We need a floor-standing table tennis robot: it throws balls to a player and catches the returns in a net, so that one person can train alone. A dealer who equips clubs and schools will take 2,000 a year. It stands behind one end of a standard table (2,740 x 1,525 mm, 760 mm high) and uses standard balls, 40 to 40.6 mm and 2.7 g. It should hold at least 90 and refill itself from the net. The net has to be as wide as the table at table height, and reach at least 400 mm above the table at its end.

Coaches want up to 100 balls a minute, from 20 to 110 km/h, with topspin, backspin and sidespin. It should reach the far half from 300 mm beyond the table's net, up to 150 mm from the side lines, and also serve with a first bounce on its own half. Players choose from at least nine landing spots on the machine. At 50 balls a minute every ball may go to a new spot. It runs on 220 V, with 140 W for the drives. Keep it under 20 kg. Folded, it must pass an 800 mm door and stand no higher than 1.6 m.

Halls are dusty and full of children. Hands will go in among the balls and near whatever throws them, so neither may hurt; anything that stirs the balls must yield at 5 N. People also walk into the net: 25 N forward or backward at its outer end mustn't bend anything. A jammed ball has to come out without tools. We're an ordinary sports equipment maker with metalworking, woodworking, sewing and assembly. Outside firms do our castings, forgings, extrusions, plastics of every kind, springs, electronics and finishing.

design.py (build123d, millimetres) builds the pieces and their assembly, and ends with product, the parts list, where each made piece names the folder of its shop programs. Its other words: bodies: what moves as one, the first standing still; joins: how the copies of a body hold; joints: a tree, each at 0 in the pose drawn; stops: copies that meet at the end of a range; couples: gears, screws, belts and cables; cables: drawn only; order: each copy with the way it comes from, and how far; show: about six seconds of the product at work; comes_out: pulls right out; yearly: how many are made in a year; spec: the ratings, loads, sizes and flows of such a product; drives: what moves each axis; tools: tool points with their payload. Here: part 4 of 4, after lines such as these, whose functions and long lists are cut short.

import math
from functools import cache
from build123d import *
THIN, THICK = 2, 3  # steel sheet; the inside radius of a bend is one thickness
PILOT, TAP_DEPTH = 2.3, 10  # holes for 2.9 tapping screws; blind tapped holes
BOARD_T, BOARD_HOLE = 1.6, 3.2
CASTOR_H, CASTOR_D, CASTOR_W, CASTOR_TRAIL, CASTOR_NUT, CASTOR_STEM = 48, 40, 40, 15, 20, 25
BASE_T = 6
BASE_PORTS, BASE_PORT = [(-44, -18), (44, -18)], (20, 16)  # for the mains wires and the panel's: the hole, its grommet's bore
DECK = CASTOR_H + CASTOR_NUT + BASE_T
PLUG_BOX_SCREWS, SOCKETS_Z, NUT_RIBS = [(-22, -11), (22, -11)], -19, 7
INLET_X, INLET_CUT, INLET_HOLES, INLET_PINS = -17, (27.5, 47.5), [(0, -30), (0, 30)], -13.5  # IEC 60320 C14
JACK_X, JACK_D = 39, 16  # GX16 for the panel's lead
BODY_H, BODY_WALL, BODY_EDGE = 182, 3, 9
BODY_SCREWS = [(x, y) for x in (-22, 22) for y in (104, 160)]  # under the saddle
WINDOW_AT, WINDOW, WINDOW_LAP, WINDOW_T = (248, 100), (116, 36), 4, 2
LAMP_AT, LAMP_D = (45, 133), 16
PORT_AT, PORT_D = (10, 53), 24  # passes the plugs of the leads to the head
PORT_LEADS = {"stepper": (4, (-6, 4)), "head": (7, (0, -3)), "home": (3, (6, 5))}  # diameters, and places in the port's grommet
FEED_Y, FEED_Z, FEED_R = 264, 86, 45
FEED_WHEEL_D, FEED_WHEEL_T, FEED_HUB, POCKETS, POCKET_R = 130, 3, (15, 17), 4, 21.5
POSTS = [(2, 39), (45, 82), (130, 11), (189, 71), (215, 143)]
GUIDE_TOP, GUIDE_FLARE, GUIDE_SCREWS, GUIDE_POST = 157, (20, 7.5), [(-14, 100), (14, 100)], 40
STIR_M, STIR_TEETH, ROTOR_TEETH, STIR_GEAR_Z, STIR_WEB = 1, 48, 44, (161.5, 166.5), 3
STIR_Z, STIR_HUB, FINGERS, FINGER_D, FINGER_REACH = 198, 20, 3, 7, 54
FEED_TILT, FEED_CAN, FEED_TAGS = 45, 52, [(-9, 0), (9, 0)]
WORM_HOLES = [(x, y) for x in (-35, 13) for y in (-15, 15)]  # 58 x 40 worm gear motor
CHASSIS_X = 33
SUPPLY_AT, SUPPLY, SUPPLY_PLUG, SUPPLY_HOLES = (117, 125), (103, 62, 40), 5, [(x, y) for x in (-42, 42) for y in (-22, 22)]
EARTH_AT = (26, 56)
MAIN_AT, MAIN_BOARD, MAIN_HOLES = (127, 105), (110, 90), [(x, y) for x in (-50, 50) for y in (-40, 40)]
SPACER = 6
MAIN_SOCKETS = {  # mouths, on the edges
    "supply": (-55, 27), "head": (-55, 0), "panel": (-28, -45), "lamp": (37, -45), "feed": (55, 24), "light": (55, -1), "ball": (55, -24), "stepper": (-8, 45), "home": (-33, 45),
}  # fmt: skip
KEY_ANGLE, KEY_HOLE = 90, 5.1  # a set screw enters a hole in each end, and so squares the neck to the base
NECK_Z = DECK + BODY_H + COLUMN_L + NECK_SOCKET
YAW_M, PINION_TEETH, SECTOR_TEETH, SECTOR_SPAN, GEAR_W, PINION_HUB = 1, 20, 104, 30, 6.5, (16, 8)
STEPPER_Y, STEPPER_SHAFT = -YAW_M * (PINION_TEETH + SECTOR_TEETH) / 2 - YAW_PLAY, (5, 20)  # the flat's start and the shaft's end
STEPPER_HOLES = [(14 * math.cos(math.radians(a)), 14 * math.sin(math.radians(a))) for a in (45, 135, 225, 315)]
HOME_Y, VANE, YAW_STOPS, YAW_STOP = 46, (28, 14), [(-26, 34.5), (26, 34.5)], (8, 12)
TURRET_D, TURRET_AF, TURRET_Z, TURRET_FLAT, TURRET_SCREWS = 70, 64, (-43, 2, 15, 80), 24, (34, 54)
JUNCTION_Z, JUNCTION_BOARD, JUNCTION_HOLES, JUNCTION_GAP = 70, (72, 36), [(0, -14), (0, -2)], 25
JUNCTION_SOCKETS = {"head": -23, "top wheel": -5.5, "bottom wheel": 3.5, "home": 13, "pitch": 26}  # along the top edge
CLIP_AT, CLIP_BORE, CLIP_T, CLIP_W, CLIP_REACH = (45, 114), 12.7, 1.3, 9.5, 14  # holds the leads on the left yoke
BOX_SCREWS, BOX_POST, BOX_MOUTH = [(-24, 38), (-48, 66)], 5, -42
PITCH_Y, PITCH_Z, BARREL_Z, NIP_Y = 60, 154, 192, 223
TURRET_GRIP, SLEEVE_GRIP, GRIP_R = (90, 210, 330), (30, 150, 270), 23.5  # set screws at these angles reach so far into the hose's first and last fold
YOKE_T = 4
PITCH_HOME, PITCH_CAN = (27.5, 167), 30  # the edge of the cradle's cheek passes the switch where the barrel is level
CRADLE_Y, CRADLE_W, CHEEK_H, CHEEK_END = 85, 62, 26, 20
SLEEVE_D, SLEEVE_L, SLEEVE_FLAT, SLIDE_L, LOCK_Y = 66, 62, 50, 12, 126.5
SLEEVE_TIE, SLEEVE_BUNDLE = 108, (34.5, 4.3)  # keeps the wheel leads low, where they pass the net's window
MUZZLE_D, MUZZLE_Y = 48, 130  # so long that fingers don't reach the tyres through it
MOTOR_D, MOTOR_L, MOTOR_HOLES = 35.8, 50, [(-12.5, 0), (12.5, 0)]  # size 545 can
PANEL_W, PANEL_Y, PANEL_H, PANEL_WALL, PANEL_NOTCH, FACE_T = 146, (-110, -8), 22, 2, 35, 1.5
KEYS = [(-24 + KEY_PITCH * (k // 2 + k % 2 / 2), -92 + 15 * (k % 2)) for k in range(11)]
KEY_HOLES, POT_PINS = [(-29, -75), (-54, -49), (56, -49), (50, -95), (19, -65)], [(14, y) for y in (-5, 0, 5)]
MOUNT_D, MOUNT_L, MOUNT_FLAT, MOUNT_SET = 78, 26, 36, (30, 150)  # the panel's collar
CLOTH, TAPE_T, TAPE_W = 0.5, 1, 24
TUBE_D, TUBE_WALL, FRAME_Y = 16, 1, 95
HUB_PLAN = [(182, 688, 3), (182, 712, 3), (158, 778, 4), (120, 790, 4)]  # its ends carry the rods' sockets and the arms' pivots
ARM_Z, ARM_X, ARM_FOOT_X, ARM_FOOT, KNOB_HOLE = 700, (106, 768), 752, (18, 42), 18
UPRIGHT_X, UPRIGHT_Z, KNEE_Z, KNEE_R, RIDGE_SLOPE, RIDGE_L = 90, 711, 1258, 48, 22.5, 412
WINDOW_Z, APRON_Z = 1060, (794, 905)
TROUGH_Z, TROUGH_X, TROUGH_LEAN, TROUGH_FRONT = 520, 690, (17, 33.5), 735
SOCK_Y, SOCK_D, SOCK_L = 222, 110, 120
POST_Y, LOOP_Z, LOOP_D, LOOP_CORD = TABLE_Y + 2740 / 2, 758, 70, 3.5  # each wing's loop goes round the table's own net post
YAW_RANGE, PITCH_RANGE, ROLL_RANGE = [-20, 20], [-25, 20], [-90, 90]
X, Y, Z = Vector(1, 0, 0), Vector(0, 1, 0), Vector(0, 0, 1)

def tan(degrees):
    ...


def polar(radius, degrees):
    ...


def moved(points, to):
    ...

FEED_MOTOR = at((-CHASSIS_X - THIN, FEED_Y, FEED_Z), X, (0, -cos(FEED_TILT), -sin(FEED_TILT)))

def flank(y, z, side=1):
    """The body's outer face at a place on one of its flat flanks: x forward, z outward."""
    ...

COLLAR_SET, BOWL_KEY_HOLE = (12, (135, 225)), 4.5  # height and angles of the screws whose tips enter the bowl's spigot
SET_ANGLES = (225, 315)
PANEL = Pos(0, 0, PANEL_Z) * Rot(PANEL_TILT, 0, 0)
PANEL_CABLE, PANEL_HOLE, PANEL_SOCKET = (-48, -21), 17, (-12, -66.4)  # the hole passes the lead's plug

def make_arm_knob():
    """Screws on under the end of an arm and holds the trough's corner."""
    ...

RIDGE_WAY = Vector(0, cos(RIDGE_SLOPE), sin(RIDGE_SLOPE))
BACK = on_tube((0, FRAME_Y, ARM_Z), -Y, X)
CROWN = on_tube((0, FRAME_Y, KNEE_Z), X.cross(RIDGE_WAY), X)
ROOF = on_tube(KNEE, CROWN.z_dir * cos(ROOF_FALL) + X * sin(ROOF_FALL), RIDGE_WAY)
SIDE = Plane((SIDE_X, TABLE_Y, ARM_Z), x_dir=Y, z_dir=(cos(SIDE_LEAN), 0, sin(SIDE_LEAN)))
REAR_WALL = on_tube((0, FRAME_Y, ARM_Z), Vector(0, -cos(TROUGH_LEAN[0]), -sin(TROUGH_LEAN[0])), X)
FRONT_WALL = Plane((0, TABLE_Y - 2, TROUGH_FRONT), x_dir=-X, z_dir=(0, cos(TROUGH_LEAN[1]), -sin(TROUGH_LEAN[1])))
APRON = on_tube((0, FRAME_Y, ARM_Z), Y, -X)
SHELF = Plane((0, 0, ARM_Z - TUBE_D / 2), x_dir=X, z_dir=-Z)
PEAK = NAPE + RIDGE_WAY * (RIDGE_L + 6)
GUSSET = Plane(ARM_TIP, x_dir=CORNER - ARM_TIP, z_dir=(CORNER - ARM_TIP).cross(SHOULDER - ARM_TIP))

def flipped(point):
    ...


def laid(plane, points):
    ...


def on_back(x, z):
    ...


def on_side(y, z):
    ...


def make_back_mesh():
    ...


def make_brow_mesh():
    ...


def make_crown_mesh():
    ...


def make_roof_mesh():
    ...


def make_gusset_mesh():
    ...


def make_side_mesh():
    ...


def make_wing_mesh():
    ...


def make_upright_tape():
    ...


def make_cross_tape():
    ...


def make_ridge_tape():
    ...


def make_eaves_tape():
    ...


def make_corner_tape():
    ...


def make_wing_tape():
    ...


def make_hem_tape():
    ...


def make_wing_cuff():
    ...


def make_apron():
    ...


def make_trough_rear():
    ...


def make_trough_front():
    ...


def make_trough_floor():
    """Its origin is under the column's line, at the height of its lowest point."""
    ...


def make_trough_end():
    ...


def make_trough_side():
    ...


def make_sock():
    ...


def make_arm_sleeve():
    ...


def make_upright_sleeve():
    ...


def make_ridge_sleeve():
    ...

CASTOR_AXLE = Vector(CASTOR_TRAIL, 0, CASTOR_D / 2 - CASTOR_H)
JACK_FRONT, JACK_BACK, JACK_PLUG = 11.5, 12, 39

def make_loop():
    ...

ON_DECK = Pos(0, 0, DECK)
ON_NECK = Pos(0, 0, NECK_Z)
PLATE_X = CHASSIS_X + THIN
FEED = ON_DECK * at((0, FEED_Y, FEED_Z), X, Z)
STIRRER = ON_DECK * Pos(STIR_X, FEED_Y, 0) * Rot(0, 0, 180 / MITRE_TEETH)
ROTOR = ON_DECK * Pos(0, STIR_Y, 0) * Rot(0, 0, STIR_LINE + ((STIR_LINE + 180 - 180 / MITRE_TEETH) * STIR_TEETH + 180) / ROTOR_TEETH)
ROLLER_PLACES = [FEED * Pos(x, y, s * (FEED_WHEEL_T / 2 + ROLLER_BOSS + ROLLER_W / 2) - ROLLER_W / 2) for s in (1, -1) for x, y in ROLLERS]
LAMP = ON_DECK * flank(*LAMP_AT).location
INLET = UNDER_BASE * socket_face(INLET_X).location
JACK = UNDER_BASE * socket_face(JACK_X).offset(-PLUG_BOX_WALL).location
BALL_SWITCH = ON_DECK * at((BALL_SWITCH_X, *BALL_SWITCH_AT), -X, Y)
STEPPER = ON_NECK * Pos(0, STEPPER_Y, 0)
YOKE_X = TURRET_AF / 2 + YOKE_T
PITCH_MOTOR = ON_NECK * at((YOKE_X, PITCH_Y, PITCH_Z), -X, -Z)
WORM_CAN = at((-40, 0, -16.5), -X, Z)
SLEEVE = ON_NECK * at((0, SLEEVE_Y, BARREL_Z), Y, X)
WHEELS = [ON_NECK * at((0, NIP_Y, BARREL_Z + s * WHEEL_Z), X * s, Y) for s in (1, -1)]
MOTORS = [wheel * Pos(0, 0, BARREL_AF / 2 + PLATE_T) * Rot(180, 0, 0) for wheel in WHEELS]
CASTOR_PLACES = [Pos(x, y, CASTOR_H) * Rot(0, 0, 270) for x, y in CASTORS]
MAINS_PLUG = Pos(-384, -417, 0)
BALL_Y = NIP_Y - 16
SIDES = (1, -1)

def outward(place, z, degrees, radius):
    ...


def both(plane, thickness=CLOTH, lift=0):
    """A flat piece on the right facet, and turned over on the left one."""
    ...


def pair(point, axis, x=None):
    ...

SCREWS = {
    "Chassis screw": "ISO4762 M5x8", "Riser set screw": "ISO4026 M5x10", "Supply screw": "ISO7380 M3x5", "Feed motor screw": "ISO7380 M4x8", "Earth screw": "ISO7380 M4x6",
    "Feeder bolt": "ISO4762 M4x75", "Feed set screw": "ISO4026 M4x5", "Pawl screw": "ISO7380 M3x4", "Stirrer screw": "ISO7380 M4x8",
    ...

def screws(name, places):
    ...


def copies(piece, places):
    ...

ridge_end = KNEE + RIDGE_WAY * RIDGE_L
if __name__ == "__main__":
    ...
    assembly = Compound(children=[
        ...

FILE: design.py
        *copies(make_arm_knob(), [Pos(s * ARM_FOOT_X, FRAME_Y, SHELF.origin.Z - CLOTH - ARM_FOOT[1]) for s in SIDES]),  # Arm knob
        *screws("Knob bolt", [Pos(s * ARM_FOOT_X, FRAME_Y, ARM_Z + TUBE_D / 2) for s in SIDES]),  # Knob bolt
        *copies(make_arm_sleeve(), pair((HUB_PLAN[0][0] + 3, FRAME_Y, ARM_Z), X, Y)),  # Arm sleeve
        *copies(make_upright_sleeve(), pair((UPRIGHT_X, FRAME_Y, APRON_Z[0]), Z)),  # Upright sleeve
        *copies(make_ridge_sleeve(), pair(ridge_end, -RIDGE_WAY, X)),  # Ridge sleeve
        *copies(make_back_mesh(), both(BACK)),  # Back mesh
        BACK.location * make_brow_mesh(),  # Brow mesh-1
        CROWN.location * make_crown_mesh(),  # Crown mesh-1
        *copies(make_roof_mesh(), both(ROOF)),  # Roof mesh
        *copies(make_gusset_mesh(), both(GUSSET)),  # Gusset mesh
        *copies(make_side_mesh(), both(SIDE)),  # Side mesh
        *copies(make_wing_mesh(), both(SIDE)),  # Wing mesh
        *copies(make_upright_tape(), both(BACK, TAPE_T, CLOTH)),  # Upright tape
        *copies(make_cross_tape(), [plane.location * Pos(0, laid(plane, [point])[0][1] - back, CLOTH) for plane, point, back in ((BACK, on_back(0, WINDOW_Z), 0), (CROWN, PEAK, TAPE_W))]),  # Cross tape
        *copies(make_ridge_tape(), both(ROOF, TAPE_T, CLOTH)),  # Ridge tape
        *copies(make_eaves_tape(), both(ROOF, TAPE_T, CLOTH)),  # Eaves tape
        *copies(make_corner_tape(), both(SIDE, TAPE_T, CLOTH)),  # Corner tape
        *copies(make_wing_tape(), both(SIDE, TAPE_T, CLOTH)),  # Wing tape
        *copies(make_hem_tape(), both(SIDE, TAPE_T, CLOTH)),  # Hem tape
        *copies(make_wing_cuff(), both(SIDE, TAPE_T, CLOTH)),  # Wing cuff
        APRON.location * make_apron(),  # Apron-1
        REAR_WALL.location * make_trough_rear(),  # Trough rear-1
        FRONT_WALL.location * make_trough_front(),  # Trough front-1
        Pos(0, 0, TROUGH_Z) * make_trough_floor(),  # Trough floor-1
        *copies(make_trough_end(), both(SHELF)),  # Trough end
        *copies(make_trough_side(), both(SIDE)),  # Trough side
        Pos(0, SOCK_Y, TROUGH_Z + 1.2 - SOCK_L) * make_sock(),  # Sock-1
        *copies(make_loop(), pair(on_side(POST_Y + 15 - LOOP_D / 2, LOOP_Z) + SIDE.z_dir * (CLOTH + TAPE_T + LOOP_CORD / 2 - 0.04), SIDE.z_dir)),  # Rubber loop
    ])


# ---------------------------------------------------------------- product

BLUE, CLOTH_BLUE, BLACK_COAT, BLACK_FILM = "#0b1f9e plastic", "#0c2fc0 fabric", "black paint", "#141414 anodised"
STEEL, ALLOY, SHEET_ALLOY, BAR = "mild steel S235", "aluminium 6061-T6", "aluminium 5052-H32", "free-cutting steel 11SMnPb30"
MADE = [
    (STEEL, BLACK_COAT, "Base plate, Platform, Panel bracket"),
    ("spring steel", BLACK_COAT, "Right rod, Left rod"),
    ("structural steel S355", BLACK_COAT, "Cradle, Net stay"),
    (STEEL, "zinc steel", "Left chassis, Right chassis, Stirrer bracket, Stirrer arm, Yaw plate"),
    (STEEL, "#0c2aa8 paint", "Net arm, Upright"),
    (SHEET_ALLOY, "#0c2aa8 paint", "Net hub"),
    (SHEET_ALLOY, "#0b1f9e paint", "Door"),
    (BAR, "zinc steel", "Feed shaft, Stirrer shaft, Stirrer post, Yaw pinion, Pivot hub, Pivot pin"),
    ("stainless spring steel 301", "stainless steel", "Pawl, Ball catch, Ball guide"),
    (ALLOY, "aluminium", "Column foot, Column ring, Bowl collar, Roll sleeve, Barrel, Wheel hub, Tube insert, Bearing spacer"),
    (ALLOY, BLACK_FILM, "Neck, Turret, Panel collar"),
    ("aluminium 6063-T6", BLACK_FILM, "Column"),
    (SHEET_ALLOY, BLACK_FILM, "Right yoke, Left yoke, Motor plate"),
    (SHEET_ALLOY, "aluminium", "Panel face"),
    ("ABS V0", BLUE, "Body cover"),
    ("ABS V0", "black plastic", "Socket box"),
    ("ABS", BLUE, "Aiming cover"),
    ("PP", BLUE, "Bowl"),
    ("ABS", "black plastic", "Saddle, Panel case, Left channel, Right channel"),
    ("acetal (POM)", "white plastic", "Yaw sector, Stirrer rotor"),
    ("PA6-GF30", "black plastic", "Mitre gear, Stirrer gear, Rod socket"),
    ("acetal (POM)", "black plastic", "Feed wheel, Arm knob, Arm plug"),
    ("PTFE", "white plastic", "Slide ring"),
    ("PC", "#3a4a78 plastic", "Wheel guard"),
    ("TPE", "black rubber", "Motor cap, Stirring bar"),  # 85 Shore A
    ("foam", "dark grey foam", "Tyre"),  # dense EVA, 55 Shore A
    ("PVC", "grey plastic", "Riser"),
    ("acrylic", "#d8f0ff plastic", "Window"),
    ("FR4", "green", "Main board, LED board, Key board, Junction board"),
    ("fabric", CLOTH_BLUE, "Arm sleeve, Upright sleeve, Ridge sleeve, Upright tape, Cross tape, Ridge tape, Eaves tape, Corner tape, Wing tape, Hem tape, Wing cuff, Apron, Trough rear, Trough front, Trough floor, Trough end, Trough side, Sock"),
]


def bought(name, material, finish, grams, *threads, **more):
    return {"bought": name, "material": material, "finish": finish, "grams": grams, **({"threads": list(threads)} if threads else {}), **more}


def thread(male, d, pitch, z0, z1, x=0, y=0):
    return {"male": male, "d": d, "pitch": pitch, "from": [x, y, z0], "to": [x, y, z1]}


def standoff(length):
    return bought(f"brass hexagon standoff M3, {length} long, with a stud of 6", "brass", "brass", 0.4 + 0.18 * length, thread(True, 3, 0.5, 0, -6), thread(False, 3, 0.5, length, length - min(length - 1, 6)))


CASTOR = "hooded twin-wheel castor 40 with brake, stem M8 x 25, 25 kg"
YAW_RACE = "thin-section ball bearing 6710, 50 x 62 x 6, shielded"
FEED_DRIVE = "5840 worm gear motor, 24 V 15 W, 30 rpm, 1.8 N m, D shaft 8"
PITCH_DRIVE = "5840 worm gear motor with Hall encoder, 24 V 8 W, 6 rpm, 4 N m, D shaft 8"
YAW_DRIVE = "hybrid stepper motor 42 x 34 (NEMA 17), 1.8 deg, 1 A, 0.26 N m, with planetary gearbox 5.18 to 1, D shaft 8 x 20"
WHEEL_DRIVE = "brushed DC motor 545, 24 V 25 W, 9000 rpm, ball bearings, shaft 3.175 x 25"
INLET_NAME = "IEC 60320 C14 inlet with two-pole switch and 5 x 20 fuse T2A, 250 V"
POT_NAME = "board-mounted potentiometer 16 mm, 10k linear, splined shaft 6, bush M7"
SWITCH_NAME = "inductive proximity switch M8 x 1, 24 V DC, NPN, with a plugged lead"
WORM_THREADS = [thread(False, 4, 0.7, 0, -6.5, x, y) for x, y in WORM_HOLES]
# Netting is bought by the metre; the maker cuts these panels from it and sews them
MESHES = {"Back mesh": 19, "Brow mesh": 2, "Crown mesh": 5, "Roof mesh": 16, "Gusset mesh": 7, "Side mesh": 6, "Wing mesh": 24}
PIECES = {
    **{name: {"folder": name.lower().replace(" ", "_"), "material": material, "finish": finish} for material, finish, names in MADE for name in names.split(", ")},
    **{name: {"bought": size} for name, size in SCREWS.items()},
    **{name: bought("knitted polyester netting, hexagonal, cut to size", "fabric", CLOTH_BLUE, grams) for name, grams in MESHES.items()},
    "Castor stem": bought(CASTOR, "zinc steel", "blackened steel", 18, thread(True, 8, 1.25, 0, CASTOR_STEM)),
    "Castor hood": bought(CASTOR, "pa6", "black plastic", 21),
    "Castor wheels": bought(CASTOR, "pa6", "black plastic", 22),
    "Castor nut": bought("long hexagon nut M8, 20 long, 13 across flats", "steel", "blackened steel", 15, thread(False, 8, 1.25, 0, CASTOR_NUT)),
    "Base grommet": bought(f"cable grommet, hole {BASE_PORT[0]}, bore {BASE_PORT[1]}, for a {BASE_T} mm wall", "rubber", "black rubber", 1.8),
    "Port grommet": bought(f"split grommet for three leads, hole {PORT_D}, for a {BODY_WALL} mm wall", "rubber", "black rubber", 3),
    "Panel socket": bought("GX16 panel socket, 7 pins, 125 V, 5 A", "zinc alloy, nickel plated", "nickel", 11.6, thread(True, JACK_D, 1, 0, JACK_FRONT)),
    "Panel socket nut": bought("panel nut M16 x 1, 18 across flats, 2 high", "brass, nickel-plated", "nickel", 1.4, thread(False, JACK_D, 1, 0, 2)),
    "Panel plug": bought("GX16 cable plug, 7 contacts, with cable clamp", "zinc alloy, nickel plated", "nickel", 23.5, thread(False, JACK_D, 1, 5, JACK_FRONT)),
    "Supply": bought("enclosed power supply 24 V 140 W, 5.9 A, 8.4 A peak, 103 x 62 x 40, JST VH plugs", "aluminium", "aluminium", 300, *[thread(False, 3, 0.5, 0, 4, x, y) for x, y in SUPPLY_HOLES]),
    "Earth terminal": bought("ring terminal M4 for the earth wire, crimped, 0.75 mm2", "copper, tinned", "tin", 0.8),
    "Earth washer": bought("toothed lock washer DIN 6798 A, M4", "spring steel", "zinc steel", 0.1),
    **{f"{name} nut": {"bought": f"CLINCH M{d}"} for name, d in (("Feeder", 4), ("Earth", 4), ("Cover", 4), ("Door", 4), ("Panel", 4), ("Pawl", 3), ("Stay", 5))},
    "Cover washer": {"bought": "ISO7089 M4"},
    "Keeper washer": {"bought": "ISO7089 M5"},
    "Bar washer": bought("large washer ISO 7093 M5, 15 x 1", "steel", "zinc steel", 1.2),
    "Pivot washer": {"bought": "NYLON M5"},
    "Pivot nut": {"bought": "ISO4035 M5"},
    "Socket nut": {"bought": "ISO4032 M5"},
    "Foot dowel": {"bought": "ISO2338 4x10"},
    "Yoke dowel": {"bought": "ISO2338 4x8"},
    "Roller pin": {"bought": "ISO2338 3x12"},
    "Roller outer": {"bought": "BEARING 623"},
    "Roller inner": {"bought": "BEARING 623"},
    "Cable clip": bought("nylon P-clip for a bundle of 12.7, 9.5 wide, hole 4.5", "pa6", "black plastic", 1.2),
    "Column tie": bought("cable tie 4.8 x 300", "pa6", "black plastic", 1.3),
    "Sleeve tie": bought("cable tie 4.8 x 300", "pa6", "black plastic", 1.3),
    "Lead tie": bought("cable tie 2.5 x 100", "pa6", "black plastic", 0.1),
    "Yaw bearing outer": bought(YAW_RACE, "bearing steel", "ground steel", 19),
    "Yaw bearing inner": bought(YAW_RACE, "bearing steel", "ground steel", 15),
    "Feed gearbox": bought(FEED_DRIVE, "zinc alloy", "zinc alloy", 230, *WORM_THREADS),
    "Feed motor": bought(FEED_DRIVE, "nickel steel", "nickel", 160),
    "Feed motor shaft": bought(FEED_DRIVE, "steel", "steel", 19),
    "Feed bearing outer": {"bought": "BEARING 608"},
    "Feed bearing inner": {"bought": "BEARING 608"},
    "Cross pin": bought("coiled spring pin ISO 8750, 3 x 16", "spring steel", "blackened steel", 0.6),
    "Plain bush": bought("flanged plain bush 8 x 10 x 5.5, flange 15, plastic", "filled pa6 with solid lubricant", "dark grey plastic", 0.4),
    "Spacer pin": bought("coiled spring pin ISO 8750, 3 x 8", "spring steel", "blackened steel", 0.3),
    "Guide post": bought(f"brass hexagon standoff M3, {GUIDE_POST} long, tapped at both ends", "brass", "brass", 7.5, thread(False, 3, 0.5, 0, TAP_DEPTH), thread(False, 3, 0.5, GUIDE_POST, GUIDE_POST - TAP_DEPTH)),
    "Ball switch": bought("diffuse photoelectric switch M8 x 1, range 15, 24 V DC, NPN", "brass, nickel-plated", "nickel", 9, thread(True, 8, 1, -0.5, -30)),
    "Board standoff": {"bought": "STANDOFF M3x8"},
    "Yaw stop": bought("round steel spacer 8 x 12, tapped M4", "steel", "zinc steel", 3.6, thread(False, 4, 0.7, 0, YAW_STOP[1])),
    "Junction standoff": standoff(JUNCTION_GAP),
    "Box standoff": standoff(BOX_POST),
    "Lamp": bought("red LED pilot light 24 V DC 0.3 W, for a 16 mm hole, with a plugged lead of 350", "pc", "red plastic", 6, thread(True, LAMP_D, 1, 0, -20)),
    "Grommet": bought(f"split cable grommet, hole {PANEL_HOLE}, bore 5, for a {PANEL_WALL} mm wall", "rubber", "black rubber", 1.3),
    "Lamp nut": bought("hex lock nut M16x1, 19 across flats, 2.5 high", "brass, nickel-plated", "nickel", 2.4, thread(False, LAMP_D, 1, 0, 2.5)),
    "Mains inlet": bought(INLET_NAME, "pa6", "black plastic", 28),
    "Mains rocker": bought(INLET_NAME, "pc", "red plastic", 1.5),
    "Inlet nut": {"bought": "ISO4032 M3"},
    "Cord socket": bought("angled IEC C13 connector, moulded on a 3 x 0.75 cord", "pvc", "black plastic", 30),
    "Mains plug": bought("earthed mains plug 250 V 10 A, moulded on a 3 x 0.75 cord", "pvc", "black plastic", 45),
    "Yaw motor": bought(YAW_DRIVE, "laminated steel", "black paint", 370, *[thread(False, 3, 0.5, 0, -6, x, y) for x, y in STEPPER_HOLES]),
    "Yaw motor shaft": bought(YAW_DRIVE, "steel", "ground steel", 12),
    "Home switch": bought(SWITCH_NAME, "brass, nickel-plated", "nickel", 9, thread(True, 8, 1, -0.5, -30)),
    "Switch nut": {"bought": "ISO4035 M8x1"},
    "Pitch gearbox": bought(PITCH_DRIVE, "zinc alloy", "grey paint", 230, *WORM_THREADS),
    "Pitch motor": bought(PITCH_DRIVE, "nickel steel", "nickel", 95),
    "Pitch encoder": bought(PITCH_DRIVE, "pa6", "red plastic", 5),
    "Pitch motor shaft": bought(PITCH_DRIVE, "steel", "steel", 19),
    "Hose": bought("corrugated PVC hose, bore 44, outside 53, cut to length", "pvc", "black plastic", 45, flexible=True),
    "Roll stop pin": bought("coiled spring pin ISO 8750, 3 x 16", "spring steel", "blackened steel", 0.6),
    "Roll lock": bought("knurled thumb screw M5 x 12, with collar, head 20 x 11.5", "stainless steel 303", "stainless steel", 16, thread(True, 5, 0.8, 0, -12)),
    "Wheel motor": bought(WHEEL_DRIVE, "steel", "black paint", 165, *[thread(False, 3, 0.5, 0, -4, x, y) for x, y in MOTOR_HOLES]),
    "Wheel motor shaft": bought(WHEEL_DRIVE, "steel", "steel", 3),
    "Ball": bought("table tennis ball 40+", "abs", "white plastic", 2.7, prop=True),
    "Landing key": bought("lit tact switch 6 x 6, surface mount, red LED 10 mA, with a clear round cap 6.5", "pa6", "light grey plastic", 0.6),
    "Mode key": bought("lit tact switch 6 x 6, surface mount, green LED 10 mA, with a round cap 8.5", "pa6", "#2fb8a0 plastic", 0.7),
    "Run key": bought("lit tact switch 6 x 6, surface mount, red LED 10 mA, with a round cap 8.5", "pa6", "red plastic", 0.7),
    "Potentiometer": bought(POT_NAME, "zinc steel", "zinc steel", 8, thread(True, 7, 0.75, 1, 7)),
    "Potentiometer nut": bought("panel nut M7 x 0.75, 10 across flats", "nickel brass", "nickel", 0.8, thread(False, 7, 0.75, 0, 2)),
    "Dial": bought("control knob for shaft 6 mm knurled, 13 x 15, black", "abs", "matt black plastic", 1.7),
    "Tube plug": bought("domed end plug for round tube 16 x 1", "polyethylene", "black plastic", 1),
    **{name: bought("knurled thumb screw M4 x 8, with collar, head 16 x 9.5", "steel", "blackened steel", 8, thread(True, 4, 0.7, 0, -8)) for name in ("Corner screw", "Door screw")},
    "Rubber loop": bought(f"braided elastic cord {LOOP_CORD}, tied to a loop of {LOOP_D}", "rubber", "black rubber", 2.5),
    "Net lock": bought("wing screw M5 x 25, DIN 316", "steel", "blackened steel", 9.4, thread(True, 5, 0.8, 0, -25)),
}
PIECES["Pawl"]["flexible"] = PIECES["Ball catch"]["flexible"] = PIECES["Ball guide"]["flexible"] = True
PIECES["Platform"]["threads"] = [thread(False, 8, 1, 0, THICK, 0, HOME_Y)]
PIECES["Left yoke"]["threads"] = [thread(False, 8, 1, 0, YOKE_T, *PITCH_HOME)]


def n(name, first=1, last=None):
    """Copies of a piece, by their numbers."""
    return [f"{name}-{k}" for k in range(first, (last or first) + 1)]


def one(names, k=1):
    return [f"{name}-{k}" for name in names.split(", ")]


def put(what, way, travel=40):
    return {"put": one(what) if isinstance(what, str) else what, "from": list(way), "travel": travel}


def first(what):
    return {"put": one(what) if isinstance(what, str) else what}


def group(name, way, travel, *steps):
    return [{"group": name, "steps": [s for step in steps for s in (step if isinstance(step, list) else [step])]}, put(["@" + name], way, travel)]


def axis_of(place):
    return Plane(place).z_dir


def sides(name, way, travel=40, each=1):
    """The right and the left copies of a piece, each from its own side."""
    return [put(n(name, 1, each), way, travel), put(n(name, each + 1, 2 * each), flipped(Vector(way)), travel)]


def set_screws(name, angles):
    return [put(n(name, k + 1), (*polar(1, angle), 0), 15) for k, angle in enumerate(angles)]


def cover_nuts(side):
    return [f"Cover nut-{k}" for k, (x, _) in enumerate(BODY_SCREWS, 1) if x * side > 0]


def wheel_steps(k, s):
    two = lambda name: n(name, 2 * k - 1, 2 * k)
    return [
        *group(f"wheel unit {k}", Z * s, 60, first(n("Motor plate", k)), put(one("Wheel motor, Wheel motor shaft", k), X * s), put(two("Wheel motor screw"), X * -s, 15),
               group(f"wheel {k}", X * -s, 40, first(n("Wheel hub", k)), put(n("Tyre", k), X * -s)),
               put(n("Wheel set screw", k), Y, 10), put(n("Motor cap", k), X * s, 25)),
        put(two("Plate screw"), X * s, 15), put(n("Wheel guard", k), X * -s, 60), put(two("Guard screw"), X * -s, 15),
    ]


PANEL_UP, STIR_WAY = axis_of(PANEL), Plane(STIRRER).y_dir
KEY_COPIES = n("Landing key", 1, len(KEYS)) + n("Mode key", 1, 3) + n("Run key", 1, 2) + n("Potentiometer", 1, 3)
ORDER = [
    first("Base plate"),
    *[step for k in range(1, 5) for step in group(f"castor {k}", -Z, 20, first(one("Castor stem, Castor hood, Castor wheels", k)), put(n("Castor nut", k), Z, 20))],
    put(n("Base grommet", 1, 2), -Z, 10),
    *group("chassis", Z, 40,
           first("Left chassis"), put(n("Feeder nut", 1, len(POSTS)), -X, 5), put("Earth nut", X, 5), put(cover_nuts(-1), -Z, 5), put(n("Door nut", 2), -Y, 5), put("Supply", X), put(n("Supply screw", 1, 4), -X, 10), put("Earth terminal", -X, 10), put("Earth washer", -X, 10), put("Earth screw", -X, 10),
           put("Feed gearbox, Feed motor, Feed motor shaft", -X), put(n("Feed motor screw", 1, 4), X, 15),
           group("feeder", X, 80,
                 first("Left channel"), put("Feed bearing outer, Feed bearing inner", -X), put("Feed shaft", -X, 80),
                 group("feed wheel", X, 50, first("Feed wheel"), put(n("Roller pin", 1, POCKETS), X, 10), [put(n("Roller outer", k, k + POCKETS - 1) + n("Roller inner", k, k + POCKETS - 1), X * s, 10) for k, s in ((1, 1), (POCKETS + 1, -1))]),
                 put("Cross pin", Y, 18),
                 put("Right channel", X, 50), put(one("Feed bearing outer, Feed bearing inner", 2), X), put("Mitre gear", X), put(n("Cross pin", 2), Z.cross(X), 17)),
           put("Feed set screw", Z, 10), put(n("Cheek screw", 3, 4), -X, 15),
           group("foot", X, 80, first("Column foot"), sides("Foot dowel", X, 10, 2)), put(n("Foot screw", 3, 4), -X, 15),
           group("right side", X, 40, first("Right chassis"), put(cover_nuts(1), -Z, 5), put("Door nut", -Y, 5), put(n("Pawl nut", 1, 2), X, 5), put(n("Board standoff", 1, 6), -X, 10), put("Pawl", -X, 10), put(n("Pawl screw", 1, 2), -X, 10),
                 put("Ball switch", X, 15), put(n("Switch nut", 3), X, 30), put(n("Switch nut", 4), -X, 12)),
           put(n("Feeder bolt", 1, len(POSTS)), X, 80), put(n("Foot screw", 1, 2), X, 15), put(n("Cheek screw", 1, 2), X, 15),
           group("stirrer arm", Z, 45, first("Stirrer arm"), put("Stirrer post", Z, 10), put("Post screw", -Z, 15)),
           group("stirrer", X, 40,
                 first("Stirrer bracket"), put("Plain bush", -Z, 10), put(n("Plain bush", 2), Z, 10),
                 group("stirrer shaft", -Z, 160, first("Stirrer shaft"), put(n("Mitre gear", 2), -Z), put(n("Cross pin", 3), STIR_WAY, 20)),
                 put("Stirrer gear", Z, 20), put(n("Cross pin", 4), STIR_WAY, 20)),
           put(n("Stirrer screw", 1, 2), X, 15), put("Stirrer rotor", Z, 50)),
    put(n("Chassis screw", 1, 6), Z, 15), put("Main board, LED board", X, 10), put(n("Board screw", 1, 6), X, 10),
    # The mains loom is on the inlet by now; its plug and its earth terminal go up through the base, and all leads are plugged in before the cover comes down
    *group("socket box", -Z, 20,
           first("Socket box"), put("Mains inlet, Mains rocker", axis_of(INLET)), put(n("Inlet screw", 1, 2), axis_of(INLET), 15), put(n("Inlet nut", 1, 2), -axis_of(INLET), 10),
           {"put": one("Panel socket"), "path": [list(axis_of(JACK) * -12), [0, 0, 35]]}, put("Panel socket nut", axis_of(JACK), 12)),
    put(n("Socket box screw", 1, 2), -Z, 50),
    put("Riser", Z, 130), *set_screws("Riser set screw", [270]),
    *group("cover", Z, 700,
           first("Body cover"), put("Window", -flank(*WINDOW_AT).z_dir, 20), put("Lamp", axis_of(LAMP)), put("Lamp nut", -axis_of(LAMP), 30),
           put("Bowl collar", Z), put(n("Collar screw", 1, 3), -Z, 15)),
    put(n("Cover washer", 1, 4), Z, 5), put(n("Cover screw", 1, 4), Z, 15), put("Port grommet", Z, 10),
    *group("door", Y, 230, first("Ball guide"), put(n("Guide post", 1, 2), Y, 10), put(n("Guide screw", 1, 2), -Y, 12), put("Door", Y, 10), put(n("Guide screw", 3, 4), Y, 12)),
    put(n("Door screw", 1, 2), Y, 12),
    put("Column", Z, 520), *set_screws("Foot key", [KEY_ANGLE]), *set_screws("Column set screw", SET_ANGLES), put("Saddle", Z, 520), put("Column ring", Z, 460), *set_screws("Ring set screw", [180]),
    put("Bowl", Z, 100), *set_screws("Bowl set screw", COLLAR_SET[1]), put("Stirring bar", Z), put("Bar washer", Z, 5), put("Bar screw", Z, 15),
    put("Panel collar", Z, 110), *set_screws("Panel set screw", MOUNT_SET),
    *group("neck", Z, 60,
           first("Neck"), put("Yaw bearing outer, Yaw bearing inner", Z, 50), put("Bearing spacer", Z), put("Spacer pin", -X, 10), put(one("Yaw bearing outer, Yaw bearing inner", 2), Z, 10),
           group("platform", Z, 70, first("Platform"), put("Yaw motor, Yaw motor shaft", -Z, 25), put(n("Stepper screw", 1, 4), Z, 15), put("Yaw pinion", Z, 20), put("Pinion set screw", -Y, 10),
                 put("Home switch", -Z, 15), put("Switch nut", Z, 15), put(n("Yaw stop", 1, 2), Z, 15), put(n("Yaw stop screw", 1, 2), -Z, 15)),
           put(n("Platform screw", 1, 4), Z, 15),
           group("turret", Z, 80, first("Turret"), sides("Yoke dowel", X, 10, 2),
                 group("yaw plate", -Z, 100, first("Yaw plate"), put("Yaw sector", -Z, 10), put(n("Sector screw", 1, 2), -Z, 15)),
                 put(n("Yaw plate screw", 1, 3), -Z, 15)),
           put("Keeper screw", X, 20)),
    *set_screws("Neck key", [KEY_ANGLE]), *set_screws("Neck set screw", SET_ANGLES),
    put("Hose", Z, 30), *set_screws("Hose set screw", TURRET_GRIP),
    *group("left yoke", -X, 30, first("Left yoke"), put(n("Plain bush", 3), X, 10), put(n("Home switch", 2), -X, 15), put(n("Switch nut", 2), -X, 30), put("Cable clip", -X, 10), put("Clip screw", -X, 10)),
    put(n("Yoke screw", 3, 4), -X, 20),
    *group("cradle", Y, 90,
           first("Cradle"), *sides("Pivot hub", -X, 12), *sides("Hub screw", X, 15, 2),
           group("roll sleeve", Y, 20, first("Roll sleeve"), put("Slide ring", -Y), put(n("Slide ring", 2), Y), put(n("Roll stop pin", 1, 2), Y, 15)),
           put(n("Sleeve screw", 1, 3), -Y, 15)),
    put("Pivot pin", -X, 25), *[put(n("Hose set screw", k), axis_of(outward(SLEEVE, 0, angle, 0)), 12) for k, angle in enumerate(SLEEVE_GRIP, 4)],
    *group("right yoke", X, 30, first("Right yoke"), put("Pitch gearbox, Pitch motor, Pitch encoder, Pitch motor shaft", X), put(n("Pitch motor screw", 1, 4), -X, 15)),
    put(n("Yoke screw", 1, 2), X, 20), put(n("Pivot set screw", 1, 2), -Z, 12),
    *group("head", Y, 60, first("Barrel"), put("Roll stop screw", -X, 15), put("Ball catch", X, 15), put("Catch screw", X, 10), wheel_steps(1, 1), wheel_steps(2, -1)),
    put("Keeper washer", -X, 5), put("Roll keeper", -X, 15), put("Roll lock", -Z, 20),
    put(n("Junction standoff", 1, 2), -Y, 15), put("Junction board", -Y, 10), put(n("Junction screw", 1, 2), -Y, 10),
    *sides("Box standoff", X, 15, 2), {"put": one("Aiming cover"), "path": [[0, 0, 36], [0, -130, 0]]}, *sides("Box screw", X, 12, 2),
    *group("panel", -Y, 60,
           first("Panel case"), put("Grommet", -PANEL_UP, 10), put("Lead tie", PANEL_UP, 20),
           group("bracket", -PANEL_UP, 10, first("Panel bracket"), put(n("Panel nut", 1, 4), -PANEL_UP, 5)), put(n("Panel screw", 1, 4), PANEL_UP, 30),
           group("key board", PANEL_UP, 30, first("Key board"), put(KEY_COPIES, PANEL_UP, 10)), put(n("Key board screw", 1, len(KEY_HOLES)), PANEL_UP, 30),
           put("Panel face", PANEL_UP, 30), put(n("Potentiometer nut", 1, 3), PANEL_UP, 20), put(n("Dial", 1, 3), PANEL_UP, 20), put(n("Face screw", 1, 4), PANEL_UP, 15)),
    put(n("Bracket screw", 1, 2), -Y, 10),
    *[step for k in (1, 2) for step in group(f"stay {k}", Y, 70, first(n("Net stay", k)), put(n("Stay nut", 2 * k - 1, 2 * k), -Y, 5))],
    *sides("Stay screw", X, 15, 2), put("Net hub", Y, 10), put(n("Net hub screw", 1, 4), Y, 15),
    *[step for k, s in ((1, 1), (2, -1)) for step in (
        *group(f"arm {k}", Y, 20, first(n("Net arm", k)), put(n("Tube insert", k), X * -s, 80), put(n("Arm sleeve", k), X * s, 620), put(n("Arm plug", k), X * s, 30)),
        *group(f"upright {k}", Y, 20, first(n("Upright", k)), put(n("Tube insert", k + 2), -Z, 80), put(n("Upright sleeve", k), -Z, 530), put(n("Ridge sleeve", k), RIDGE_WAY, 390), put(n("Tube plug", k), RIDGE_WAY, 15)))],
    put(n("Frame bolt", 1, 4), -Y, 20), put(n("Pivot washer", 1, 2), -Y, 5), put(n("Arm pivot", 1, 2), -Y, 30), put(n("Pivot nut", 1, 2), Y, 10),
    *[step for k in (1, 2) for step in group(f"socket {k}", Y, 10, first(n("Rod socket", k)), put(n("Socket nut", k), Y, 10))],
    put(n("Rod bolt", 1, 4), Y, 15), put("Right rod, Left rod", Z, 55), put(n("Net lock", 1, 4), -Y, 30),
    put("Trough rear", REAR_WALL.z_dir, 2), *sides("Trough end", SHELF.z_dir, 5), put("Trough floor", FRONT_WALL.z_dir, 5), put("Sock", Z, 105), put("Trough front", FRONT_WALL.z_dir, 5),
    put(n("Knob bolt", 1, 2), Z, 35), put(n("Arm knob", 1, 2), -Z, 20), *sides("Trough side", SIDE.z_dir, 5), put("Apron", Y, 5),
    *sides("Back mesh", -Y, 5), put("Brow mesh", -Y, 5), put("Crown mesh", CROWN.z_dir, 5),
    *[step for plane, names in ((ROOF, "Roof mesh"), (GUSSET, "Gusset mesh"), (SIDE, "Side mesh, Wing mesh, Corner tape, Wing tape, Hem tape, Wing cuff"), (BACK, "Upright tape"), (ROOF, "Ridge tape, Eaves tape, Corner screw")) for name in names.split(", ") for step in sides(name, plane.z_dir, 10)],
    put("Cross tape", -Y, 5), put(n("Cross tape", 2), CROWN.z_dir, 5),
    {"put": n("Rubber loop", 1, 2) + n("Column tie", 1, 2) + n("Sleeve tie"), "in_place": "tied"},
    put("Cord socket", axis_of(INLET), 20), put("Panel plug", axis_of(JACK), 15), put("Mains plug", Z, 10), put("Ball", Y, 160),
]

SEAMS = [
    ("Back mesh", "Arm sleeve"), ("Back mesh", "Upright sleeve"), ("Back mesh", "Roof mesh"), ("Back mesh", "Gusset mesh"), ("Back mesh", "Upright tape"),
    ("Roof mesh", "Ridge sleeve"), ("Roof mesh", "Gusset mesh"), ("Roof mesh", "Ridge tape"), ("Roof mesh", "Eaves tape"), ("Side mesh", "Gusset mesh"),
    ("Side mesh", "Corner tape"), ("Side mesh", "Trough side"), ("Wing mesh", "Corner tape"), ("Wing mesh", "Wing tape"), ("Wing mesh", "Hem tape"),
    ("Wing mesh", "Wing cuff"), ("Trough side", "Trough end"),
]
MIDDLE_SEAMS = [("Brow mesh", "Upright tape"), ("Crown mesh", "Ridge sleeve"), ("Apron", "Upright sleeve"), ("Trough rear", "Arm sleeve"), ("Trough floor", "Trough end"), ("Trough front", "Trough side")]
JOINS = [
    *[[f"{a}-{k}", f"{b}-{k}", "sew"] for a, b in SEAMS for k in (1, 2)],
    *[[f"{a}-1", f"{b}-{k}", "sew"] for a, b in MIDDLE_SEAMS for k in (1, 2)],
    *[[*one(names), "sew"] for names in ("Brow mesh, Cross tape", "Trough floor, Trough rear", "Trough floor, Trough front", "Trough floor, Sock")],
    ["Crown mesh-1", "Cross tape-2", "sew"],
    *[[*one(names, k), how] for k in (1, 2) for names, how in (("Rubber loop, Wing cuff", "sew"), ("Tube plug, Upright", "press"), ("Motor cap, Wheel motor", "press"), ("Tyre, Wheel hub", "glue"), ("Socket nut, Rod socket", "press"))],
    *[[f"Tube insert-{k}", tube, "glue"] for k, tube in enumerate(n("Net arm", 1, 2) + n("Upright", 1, 2), 1)],
    *[[copy, host + "-1", "press"] for name, host in (("Foot dowel", "Column foot"), ("Yoke dowel", "Turret"), ("Roller pin", "Feed wheel")) for copy in n(name, 1, 4)],
    *[[f"Roller inner-{k + 1}", f"Roller pin-{k % POCKETS + 1}", "press"] for k in range(2 * POCKETS)],
    *[[copy, host + "-1", "press"] for name, host in (("Yaw bearing outer", "Neck"), ("Slide ring", "Roll sleeve"), ("Roll stop pin", "Roll sleeve"), ("Plain bush", "Stirrer bracket"), ("Cross pin", "Feed shaft"), ("Feed bearing inner", "Feed shaft")) for copy in n(name, 1, 2)],
    *[[copy, "Turret-1", "press"] for copy in n("Yaw bearing inner", 1, 2)],  # a close sliding fit: the turret lifts out once the keeper screw is undone
    *[[copy, "Left chassis-1", "press"] for copy in n("Feeder nut", 1, len(POSTS)) + n("Earth nut") + n("Door nut", 2) + cover_nuts(-1)],
    *[[copy, "Right chassis-1", "press"] for copy in n("Board standoff", 1, 6) + n("Door nut") + n("Pawl nut", 1, 2) + cover_nuts(1)],
    *[[f"{name}-{k}", f"{host}-{(k - 1) // each + 1}", "press"] for name, host, count, each in (("Panel nut", "Panel bracket", 4, 4), ("Stay nut", "Net stay", 4, 2)) for k in range(1, count + 1)],
    *[[copy, "Column-1", "tie"] for copy in n("Column tie", 1, 2)], ["Sleeve tie-1", "Roll sleeve-1", "tie"],
    *[[copy, "Base plate-1", "snap"] for copy in n("Base grommet", 1, 2)], ["Port grommet-1", "Body cover-1", "snap"],
    *[[copy, "Stirrer shaft-1", "press"] for copy in n("Cross pin", 3, 4)], ["Feed bearing outer-1", "Left channel-1", "press"], ["Feed bearing outer-2", "Right channel-1", "press"],
    ["Plain bush-3", "Left yoke-1", "press"], ["Spacer pin-1", "Neck-1", "press"], ["Window-1", "Body cover-1", "glue"], ["Grommet-1", "Panel case-1", "snap"],
    ["Cord socket-1", "Mains inlet-1", "press"],  # it is only plugged in, and its contacts' springs hold it
    *[[copy, "Key board-1", "solder"] for copy in KEY_COPIES],
    *[[*one("Dial, Potentiometer", k), "press"] for k in (1, 2, 3)],
]


def hinge(name, on, moves, place, axis, span=None, **more):
    return {"name": name, "type": "hinge", "on": on, "moves": moves, "at": list(place.position), "axis": list(axis), **({"range": span} if span else {}), **more}


def wheel_body(k):
    return one("Wheel hub, Wheel motor shaft, Wheel set screw, Tyre", k)


def cable(d, *corners, colour="black"):
    """A lead through corners, each rounded; the name of a body among them carries the corners that follow."""
    body, points = "frame", []
    for corner in corners:
        if isinstance(corner, str):
            body = corner
        else:
            points.append((body, Vector(corner)))
    ways = [(b - a).normalized() for (_, a), (_, b) in zip(points, points[1:])]
    stations = [(*points[0], ways[0])]
    for (_, before), (body, corner), (_, after), a, b in zip(points, points[1:], points[2:], ways, ways[1:]):
        back = 3.2 * d * tan(a.get_angle(b) / 2)
        stations += [(body, corner - a * back, a), (body, corner + b * back, b)] if back > 0.5 else [(body, corner, a + b)]
    stations.append((*points[-1], ways[-1]))
    return {"d": d, "finish": f"{colour} rubber", "through": [[body, list(point), list(way.normalized())] for body, point, way in stations]}


def spot(place, x=0, y=0, z=0):
    return (place * Pos(x, y, z)).position


def deck(*points):
    return [spot(ON_DECK, *p) for p in points]


def neck(*points):
    return [spot(ON_NECK, *p) for p in points]


PLUG_X, PLUG_Y = PLATE_X + SPACER + BOARD_T + 3.5, -TURRET_D / 2 - JUNCTION_GAP - BOARD_T - 3.5
SUPPLY_X, SUPPLY_ENDS = SUPPLY[2] / 2 - CHASSIS_X, [SUPPLY_AT[0] + s * (SUPPLY[0] / 2 + SUPPLY_PLUG) for s in (-1, 1)]
POLES = (("red", 1), ("black", -1))


def main_plug(name, y=0, z=0):
    """The mouth of a socket on the main board, from the deck."""
    return PLUG_X, MAIN_AT[0] + MAIN_SOCKETS[name][0] + y, MAIN_AT[1] + MAIN_SOCKETS[name][1] + z


def junction_plug(name, z):
    """From the height z down into a socket of the junction board."""
    return neck((JUNCTION_SOCKETS[name], PLUG_Y, z), (JUNCTION_SOCKETS[name], PLUG_Y, JUNCTION_Z + JUNCTION_BOARD[1] / 2 - 0.5))


def from_inlet(k, back=0):
    """From a tab of the inlet, 1 being the lowest, up through the base."""
    tab = spot(INLET, 7 * k, INLET_PINS - 2.4, -21 - back)
    return [tab, *[Vector(BASE_PORTS[0][0] - 3.5 * k, tab.Y, z) for z in (tab.Z, DECK + 16)]]


def mains_wire(k, colour):
    z = SUPPLY_AT[1] + 4 * k
    return cable(2, *from_inlet(k), *deck((BASE_PORTS[0][0] - 3.5 * k, 44, z), (SUPPLY_X, 44, z), (SUPPLY_X, SUPPLY_ENDS[0], z)), colour=colour)


def motor_lead(k, *way):
    """Round to the top of the barrel, in a bow that gives for the roll, under the sleeve's tie, and down the left yoke."""
    cap, s = MOTORS[k] * Pos(0, 8, -MOTOR_L), SIDES[k]
    tied = [(2.05 * s, y, BARREL_Z + SLEEVE_D / 2 + 2.05) for y in (SLEEVE_TIE + 8, CRADLE_Y - 14 - 2 * s)]
    return ["head", spot(cap), spot(cap, 0, 0, -26), *neck(*way), "cradle", *neck(*tied, (-44 + 2.3 * s, *tied[1][1:])), "turret", *through_clip(2.3 * s, 3.4, 72 - 2 * s)]


def through_clip(x, z, front):
    """Backward through the clip on the left yoke, so far from its middle."""
    return neck(*[(-YOKE_X - CLIP_BORE / 2 - CLIP_T + x, y, CLIP_AT[1] + CLIP_REACH + z) for y in (front, 8)])

def panel_core(k):
    """One of the panel lead's seven cores, from the sheath's end under the key board to its pole."""
    pole = PANEL_SOCKET[1] + 2 * k
    way = ((*PANEL_CABLE, 6.5), (*PANEL_CABLE, 15), (-36, -21, 15), (-28, -26, 7.3), (-33 + k, -56 + k, 7.3), (-24, pole, 7.3), (PANEL_SOCKET[0] + 2, pole, 7.3))
    return cable(1.2, *[spot(PANEL, *corner) for corner in way], colour="grey")


def up_column(name, z, tied, top):
    """From the height z through the port's grommet and the saddle, and up the column's front under the ties."""
    port = moved([PORT_LEADS[name][1]], PORT_AT)[0]
    return [*deck((*port, z), (*port, 260), (*tied, 325)), (*tied, top)]


# Rails: 220 V AC, 0.8 A, through the inlet's fuse and two-pole switch, which is also the stop: it cuts every drive. Earth: inlet to chassis and to the supply.
#   24 V, 5.9 A and 8.4 A peak, from the supply. On the main board fuse F1, 4 A, feeds the wheels; F2, 4 A, the other drives;
#   and the resettable F3, 0.2 A, the lamp, the window light and the switches. 5 V, 0.3 A, from the main board's regulator.
#   With every drive at its limit they take 2 x 1.94 + 0.7 + 0.7 + 0.4 + 0.2 = 5.9 A.
# Wheel motors, 1.4 A each at full load and about 0.5 A in play: bridges U5 and U6, which limit them to 1.94 A; head lead, junction board, wheel leads.
#   Their shunts show each throw as a short rise of current, which stops the feed; a wheel that stays at the limit for a second is switched off.
#   The controller runs them up over two seconds, so that a start stays under the limit.
# Feed motor, 0.7 A: bridge U3, feed wires; its shunt tells of a jam, and the controller then turns back, stops and flashes the run key.
# Ball switch, 24 V NPN: one input, its own lead. It counts each ball through the wheel, and so gives the phase and tells of an empty bowl.
#   The head is aimed while the feed stands, just after a throw, when the next ball is a whole diameter from the wheels.
# Yaw stepper, 1 A a coil and 0.4 A from the rail: driver U7 at eighth steps, stepper lead.
# Pitch motor, 0.4 A and limited to 0.7, and its Hall encoder: bridge U4 and two inputs, head lead, junction board, pitch lead. The worm holds without a brake.
# Home switches, 24 V NPN: two inputs; yaw by its own lead, pitch by the head lead.
# Keys, their lights and the dials: I2C and three analogue inputs; panel wires, GX16 socket, panel lead.
# Pilot lamp: its lead is long enough to be unplugged with the cover lifted. Window light: LED board.
CABLES = [
    cable(6.5, spot(INLET, 0, -52, 13), spot(INLET, 0, -86, 13), (-100, -120, 3.3), (-70, -200, 3.3), (-142, -339, 3.3), (-250, -440, 3.3), spot(MAINS_PLUG, 75, 0, 8), spot(MAINS_PLUG, 38, 0, 8)),
    mains_wire(1, "brown"),
    mains_wire(-1, "blue"),
    mains_wire(0, "#8ab800"),
    cable(2, *from_inlet(0, 3.5), *deck((-PLATE_X - 2.45, EARTH_AT[0], 22), (-PLATE_X - 2.45, EARTH_AT[0], EARTH_AT[1] - 18.3)), colour="#8ab800"),
    *[cable(2, *deck(*[(x, y, main_plug("supply", 0, 2.5 * s)[2] - low) for x, y, low in ((SUPPLY_X, SUPPLY_ENDS[1], 7), (SUPPLY_X, 184, 7), (20, 184, 7), (20, 59, 0))], main_plug("supply", -13, 2.5 * s), main_plug("supply", 0.5, 2.5 * s)), colour=colour) for colour, s in POLES],
    *[cable(1.4, spot(LAMP, 0, 3 * s, -26), *deck((22 - 2 * s, LAMP_AT[0] - 3, LAMP_AT[1] + 3 * s), (22 - 2 * s, 33, 103 - s), (52 + s, 33, 103 - s), (52 + s, 22, 14), (52 + s, main_plug("lamp", 1.25 * s)[1], 14), main_plug("lamp", 1.25 * s, -14), main_plug("lamp", 1.25 * s, 4)), colour=colour) for colour, s in POLES],
    *[cable(1.4, *deck(main_plug("light", -4, 1.25 * s), main_plug("light", 16, 1.25 * s)), colour=colour) for colour, s in POLES],
    *[cable(1.8, *deck(main_plug("feed", -0.5, 2.5 * s), main_plug("feed", 16 - 1.5 * s, 2.5 * s), (PLUG_X, 198 - 1.5 * s, 160 + 1.5 * s), (-51.5 + 9 * s, 198 - 1.5 * s, 160 + 1.5 * s), (-51.5 + 9 * s, 318, 170)), spot(ON_DECK * FEED_MOTOR * WORM_CAN, 9 * s, 0, FEED_CAN + 5), colour=colour) for colour, s in POLES],
    cable(3, spot(BALL_SWITCH, z=-29.8), spot(BALL_SWITCH, z=-41), *deck((64, 232, 58), main_plug("ball", 20), main_plug("ball", -0.5))),
    cable(4.5, spot(JACK, z=0.2 - JACK_BACK), *deck(*[(JACK_X + 2, BASE_PORTS[1][1] + 3.5, z) for z in (SOCKETS_Z - BASE_T, 32)], main_plug("panel", 0, -28), main_plug("panel", 0, 0.5))),
    cable(5, spot(JACK, z=JACK_PLUG + 0.8), spot(JACK, z=JACK_PLUG + 30), (14, -170, 2.6), (-50, -200, 2.6), (-130, -150, 2.6), (-104, -92, 12), (-58, -66, 100), (-50, -56, 262), (-44, -26, 330), (-44, -20, 560), spot(PANEL, *PANEL_CABLE, -40), spot(PANEL, *PANEL_CABLE, 6.5)),
    *[panel_core(k) for k in range(-3, 4)],
    cable(4, *deck(main_plug("stepper", 0, -0.5), main_plug("stepper", 0, 15), (PLUG_X, 58, 165)), *up_column("stepper", 165, (-5.5, 31.6), 590), *neck((-50, 24, -125), (-52, 0, -78), (-46, STEPPER_Y, -56.5), (-26.8, STEPPER_Y, -56.5))),
    cable(3, *deck(main_plug("home", 0, -0.5), main_plug("home", 0, 10), (PLUG_X, 58, 160)), *up_column("home", 160, (5, 31.2), 590), *neck((0, HOME_Y, -165), (0, HOME_Y, -19))),
    cable(7, *deck(main_plug("head", 0.5), main_plug("head", -23)), *up_column("head", 126, (0, 33.55), 594), *neck((-54, 38, -120), (-64, 26, -10)), "turret", *neck((-58, 72, 60)), *through_clip(0, -2.7, 76), *neck((-29, -22, 110.3)), *junction_plug("head", 110.3)),
    cable(4, *motor_lead(0, (105, 223, 205), (96, 188, 200), (44, 182, 208), (30, 163, 222), (4, 160, 238)), *neck((-28, -15, 114), (-22, -30, 105)), *junction_plug("top wheel", 105)),
    cable(4, *motor_lead(1, (-105, 223, 192), (-99, 188, 198), (-46, 182, 194), (-26, 166, 224), (-4, 165, 240)), *neck((-26, -19, 112), (-16, -32, 103)), *junction_plug("bottom wheel", 103)),
    cable(3, "turret", *neck((-TURRET_AF / 2 - 29.8, *PITCH_HOME), (-73, *PITCH_HOME), (-70, 0, 160), (-26, -24, 124), (-10, -42, 106)), *junction_plug("home", 104)),
    cable(4, "turret", spot(PITCH_MOTOR * WORM_CAN, 0, 0, PITCH_CAN + 5) - Y * 11.5, *neck((48, 30, 229), (38, 22, 150), (29, -22, 114)), *junction_plug("pitch", 104)),
]

product = {
    "name": "Table tennis robot",
    "yearly": 2000,
    "pieces": PIECES,
    "bodies": {
        "frame": ["Base plate-1"],
        "feed wheel": one("Feed motor shaft, Feed shaft, Feed set screw, Feed wheel, Mitre gear") + n("Cross pin", 1, 2) + n("Feed bearing inner", 1, 2) + n("Roller pin", 1, POCKETS) + n("Roller inner", 1, 2 * POCKETS),
        **{f"roller {k}": n("Roller outer", k) for k in range(1, 2 * POCKETS + 1)},
        "stirrer shaft": one("Stirrer shaft, Stirrer gear") + n("Mitre gear", 2) + n("Cross pin", 3, 4),
        "stirrer": one("Stirrer rotor, Stirring bar"),
        "pinion": one("Yaw motor shaft, Yaw pinion, Pinion set screw"),
        "turret": one("Turret, Yaw plate, Yaw sector, Cable clip, Clip screw, Right yoke, Left yoke, Junction board, Aiming cover, Pitch gearbox, Pitch motor, Pitch encoder") + one("Home switch, Switch nut", 2) + n("Plain bush", 3)
        + n("Yaw bearing inner", 1, 2) + n("Yaw plate screw", 1, 3) + n("Sector screw", 1, 2) + n("Hose set screw", 1, 3) + n("Yoke dowel", 1, 4) + n("Yoke screw", 1, 4) + n("Junction standoff", 1, 2) + n("Junction screw", 1, 2) + n("Box standoff", 1, 4) + n("Box screw", 1, 4) + n("Pitch motor screw", 1, 4),
        "cradle": one("Cradle, Hose, Pitch motor shaft, Pivot pin, Roll sleeve, Sleeve tie, Roll lock, Roll keeper, Keeper washer") + n("Hose set screw", 4, 6) + n("Hub screw", 1, 4) + n("Sleeve screw", 1, 3) + [copy for k in (1, 2) for copy in one("Pivot hub, Pivot set screw, Slide ring, Roll stop pin", k)],
        "head": one("Barrel, Roll stop screw, Ball catch, Catch screw") + [copy for k in (1, 2) for copy in one("Motor plate, Wheel motor, Motor cap, Wheel guard", k)] + n("Plate screw", 1, 4) + n("Wheel motor screw", 1, 4) + n("Guard screw", 1, 4),
        "top wheel": wheel_body(1),
        "bottom wheel": wheel_body(2),
        "ball": ["Ball-1"],
        **{f"castor {k}": n("Castor hood", k) for k in range(1, 5)},
        **{f"castor wheels {k}": n("Castor wheels", k) for k in range(1, 5)},
    },
    "joins": JOINS,
    "joints": [
        hinge("feed", "frame", "feed wheel", FEED, -X),
        *[hinge(f"roller {k + 1}", "feed wheel", f"roller {k + 1}", place, X) for k, place in enumerate(ROLLER_PLACES)],
        hinge("stirrer shaft", "frame", "stirrer shaft", STIRRER * Pos(0, 0, FEED_Z), Z),
        hinge("stir", "frame", "stirrer", ROTOR * Pos(0, 0, STIR_Z), Z),
        hinge("yaw", "frame", "turret", ON_NECK, Z, YAW_RANGE),
        hinge("yaw motor", "frame", "pinion", STEPPER, Z),
        hinge("pitch", "turret", "cradle", ON_NECK * Pos(0, PITCH_Y, PITCH_Z), X, PITCH_RANGE, flexes="Hose-1"),  # the pivots carry it; the hose bends with it
        hinge("roll", "cradle", "head", SLEEVE, Y, ROLL_RANGE, holds_by=["Roll lock-1", "Barrel-1"]),
        hinge("top wheel", "head", "top wheel", WHEELS[0], X),
        hinge("bottom wheel", "head", "bottom wheel", WHEELS[1], -X),
        {"name": "shot", "type": "slide", "on": "head", "moves": "ball", "at": [0, BALL_Y, NECK_Z + BARREL_Z], "axis": [0, 1, 0], "range": [0, 900], "comes_out": True},
        *[hinge(f"swivel {k}", "frame", f"castor {k}", place, Z) for k, place in enumerate(CASTOR_PLACES, 1)],
        *[hinge(f"castor wheels {k}", f"castor {k}", f"castor wheels {k}", place * Pos(CASTOR_AXLE), X) for k, place in enumerate(CASTOR_PLACES, 1)],
    ],
    "stops": [{"joint": "roll", "at": angle, "between": ["Roll stop screw-1", pin]} for angle, pin in zip(ROLL_RANGE[::-1], n("Roll stop pin", 1, 2))],
    "couples": [
        {"follows": "stirrer shaft", "drive": "feed", "ratio": -1, "between": ["Mitre gear-2", "Mitre gear-1"]},
        {"follows": "stir", "drive": "stirrer shaft", "ratio": -STIR_TEETH / ROTOR_TEETH, "between": ["Stirrer rotor-1", "Stirrer gear-1"]},
        {"follows": "yaw motor", "drive": "yaw", "ratio": -SECTOR_TEETH / PINION_TEETH, "between": ["Yaw pinion-1", "Yaw sector-1"]},
    ],
    "drives": [
        {"joint": "feed", "by": one("Feed gearbox, Feed motor shaft"), "rated": 1.8, "peak": 1.8, "speed": 150},  # its bridge limits the current to the rated 0.7 A
        {"joint": "yaw", "by": one("Yaw motor, Yaw motor shaft"), "rated": 2.5, "peak": 4, "speed": 120},  # 26.9 to 1 in all, so that the head is about 25 times the rotor's inertia
        {"joint": "pitch", "by": one("Pitch gearbox, Pitch motor shaft"), "rated": 4, "peak": 7, "speed": 30},
        *[{"joint": name, "by": one("Wheel motor, Wheel motor shaft", k), "rated": 0.028, "peak": 0.04, "speed": 54000} for k, name in ((1, "top wheel"), (2, "bottom wheel"))],  # their bridges limit the current to 1.94 A
    ],
    "tools": [{"on": "Barrel-1", "at": [0, NIP_Y + MUZZLE_Y, NECK_Z + BARREL_Z], "payload_kg": 0.0027}],
    "cables": CABLES,
    "order": ORDER,
    "show": [
        {"move": {"yaw": -18, "pitch": 18, "feed": 90, "top wheel": 720, "bottom wheel": 720}, "seconds": 1.2},
        {"move": {"yaw": 18, "pitch": -15, "roll": 60, "feed": 180, "top wheel": 2160, "bottom wheel": 1440}, "seconds": 1.6},
        {"move": {"yaw": -10, "pitch": 10, "roll": -45, "feed": 270, "top wheel": 3600, "bottom wheel": 2160}, "seconds": 1.4},
        {"move": {"yaw": 0, "pitch": 4, "roll": 0, "feed": 360, "top wheel": 5040, "bottom wheel": 2880}, "seconds": 1},
        {"move": {"shot": 900, "feed": 450, "top wheel": 6480, "bottom wheel": 3600}, "seconds": 1, "steady": True},
    ],
    "spec": {"grams": 19100, "volts": 220, "watts": 140},
}
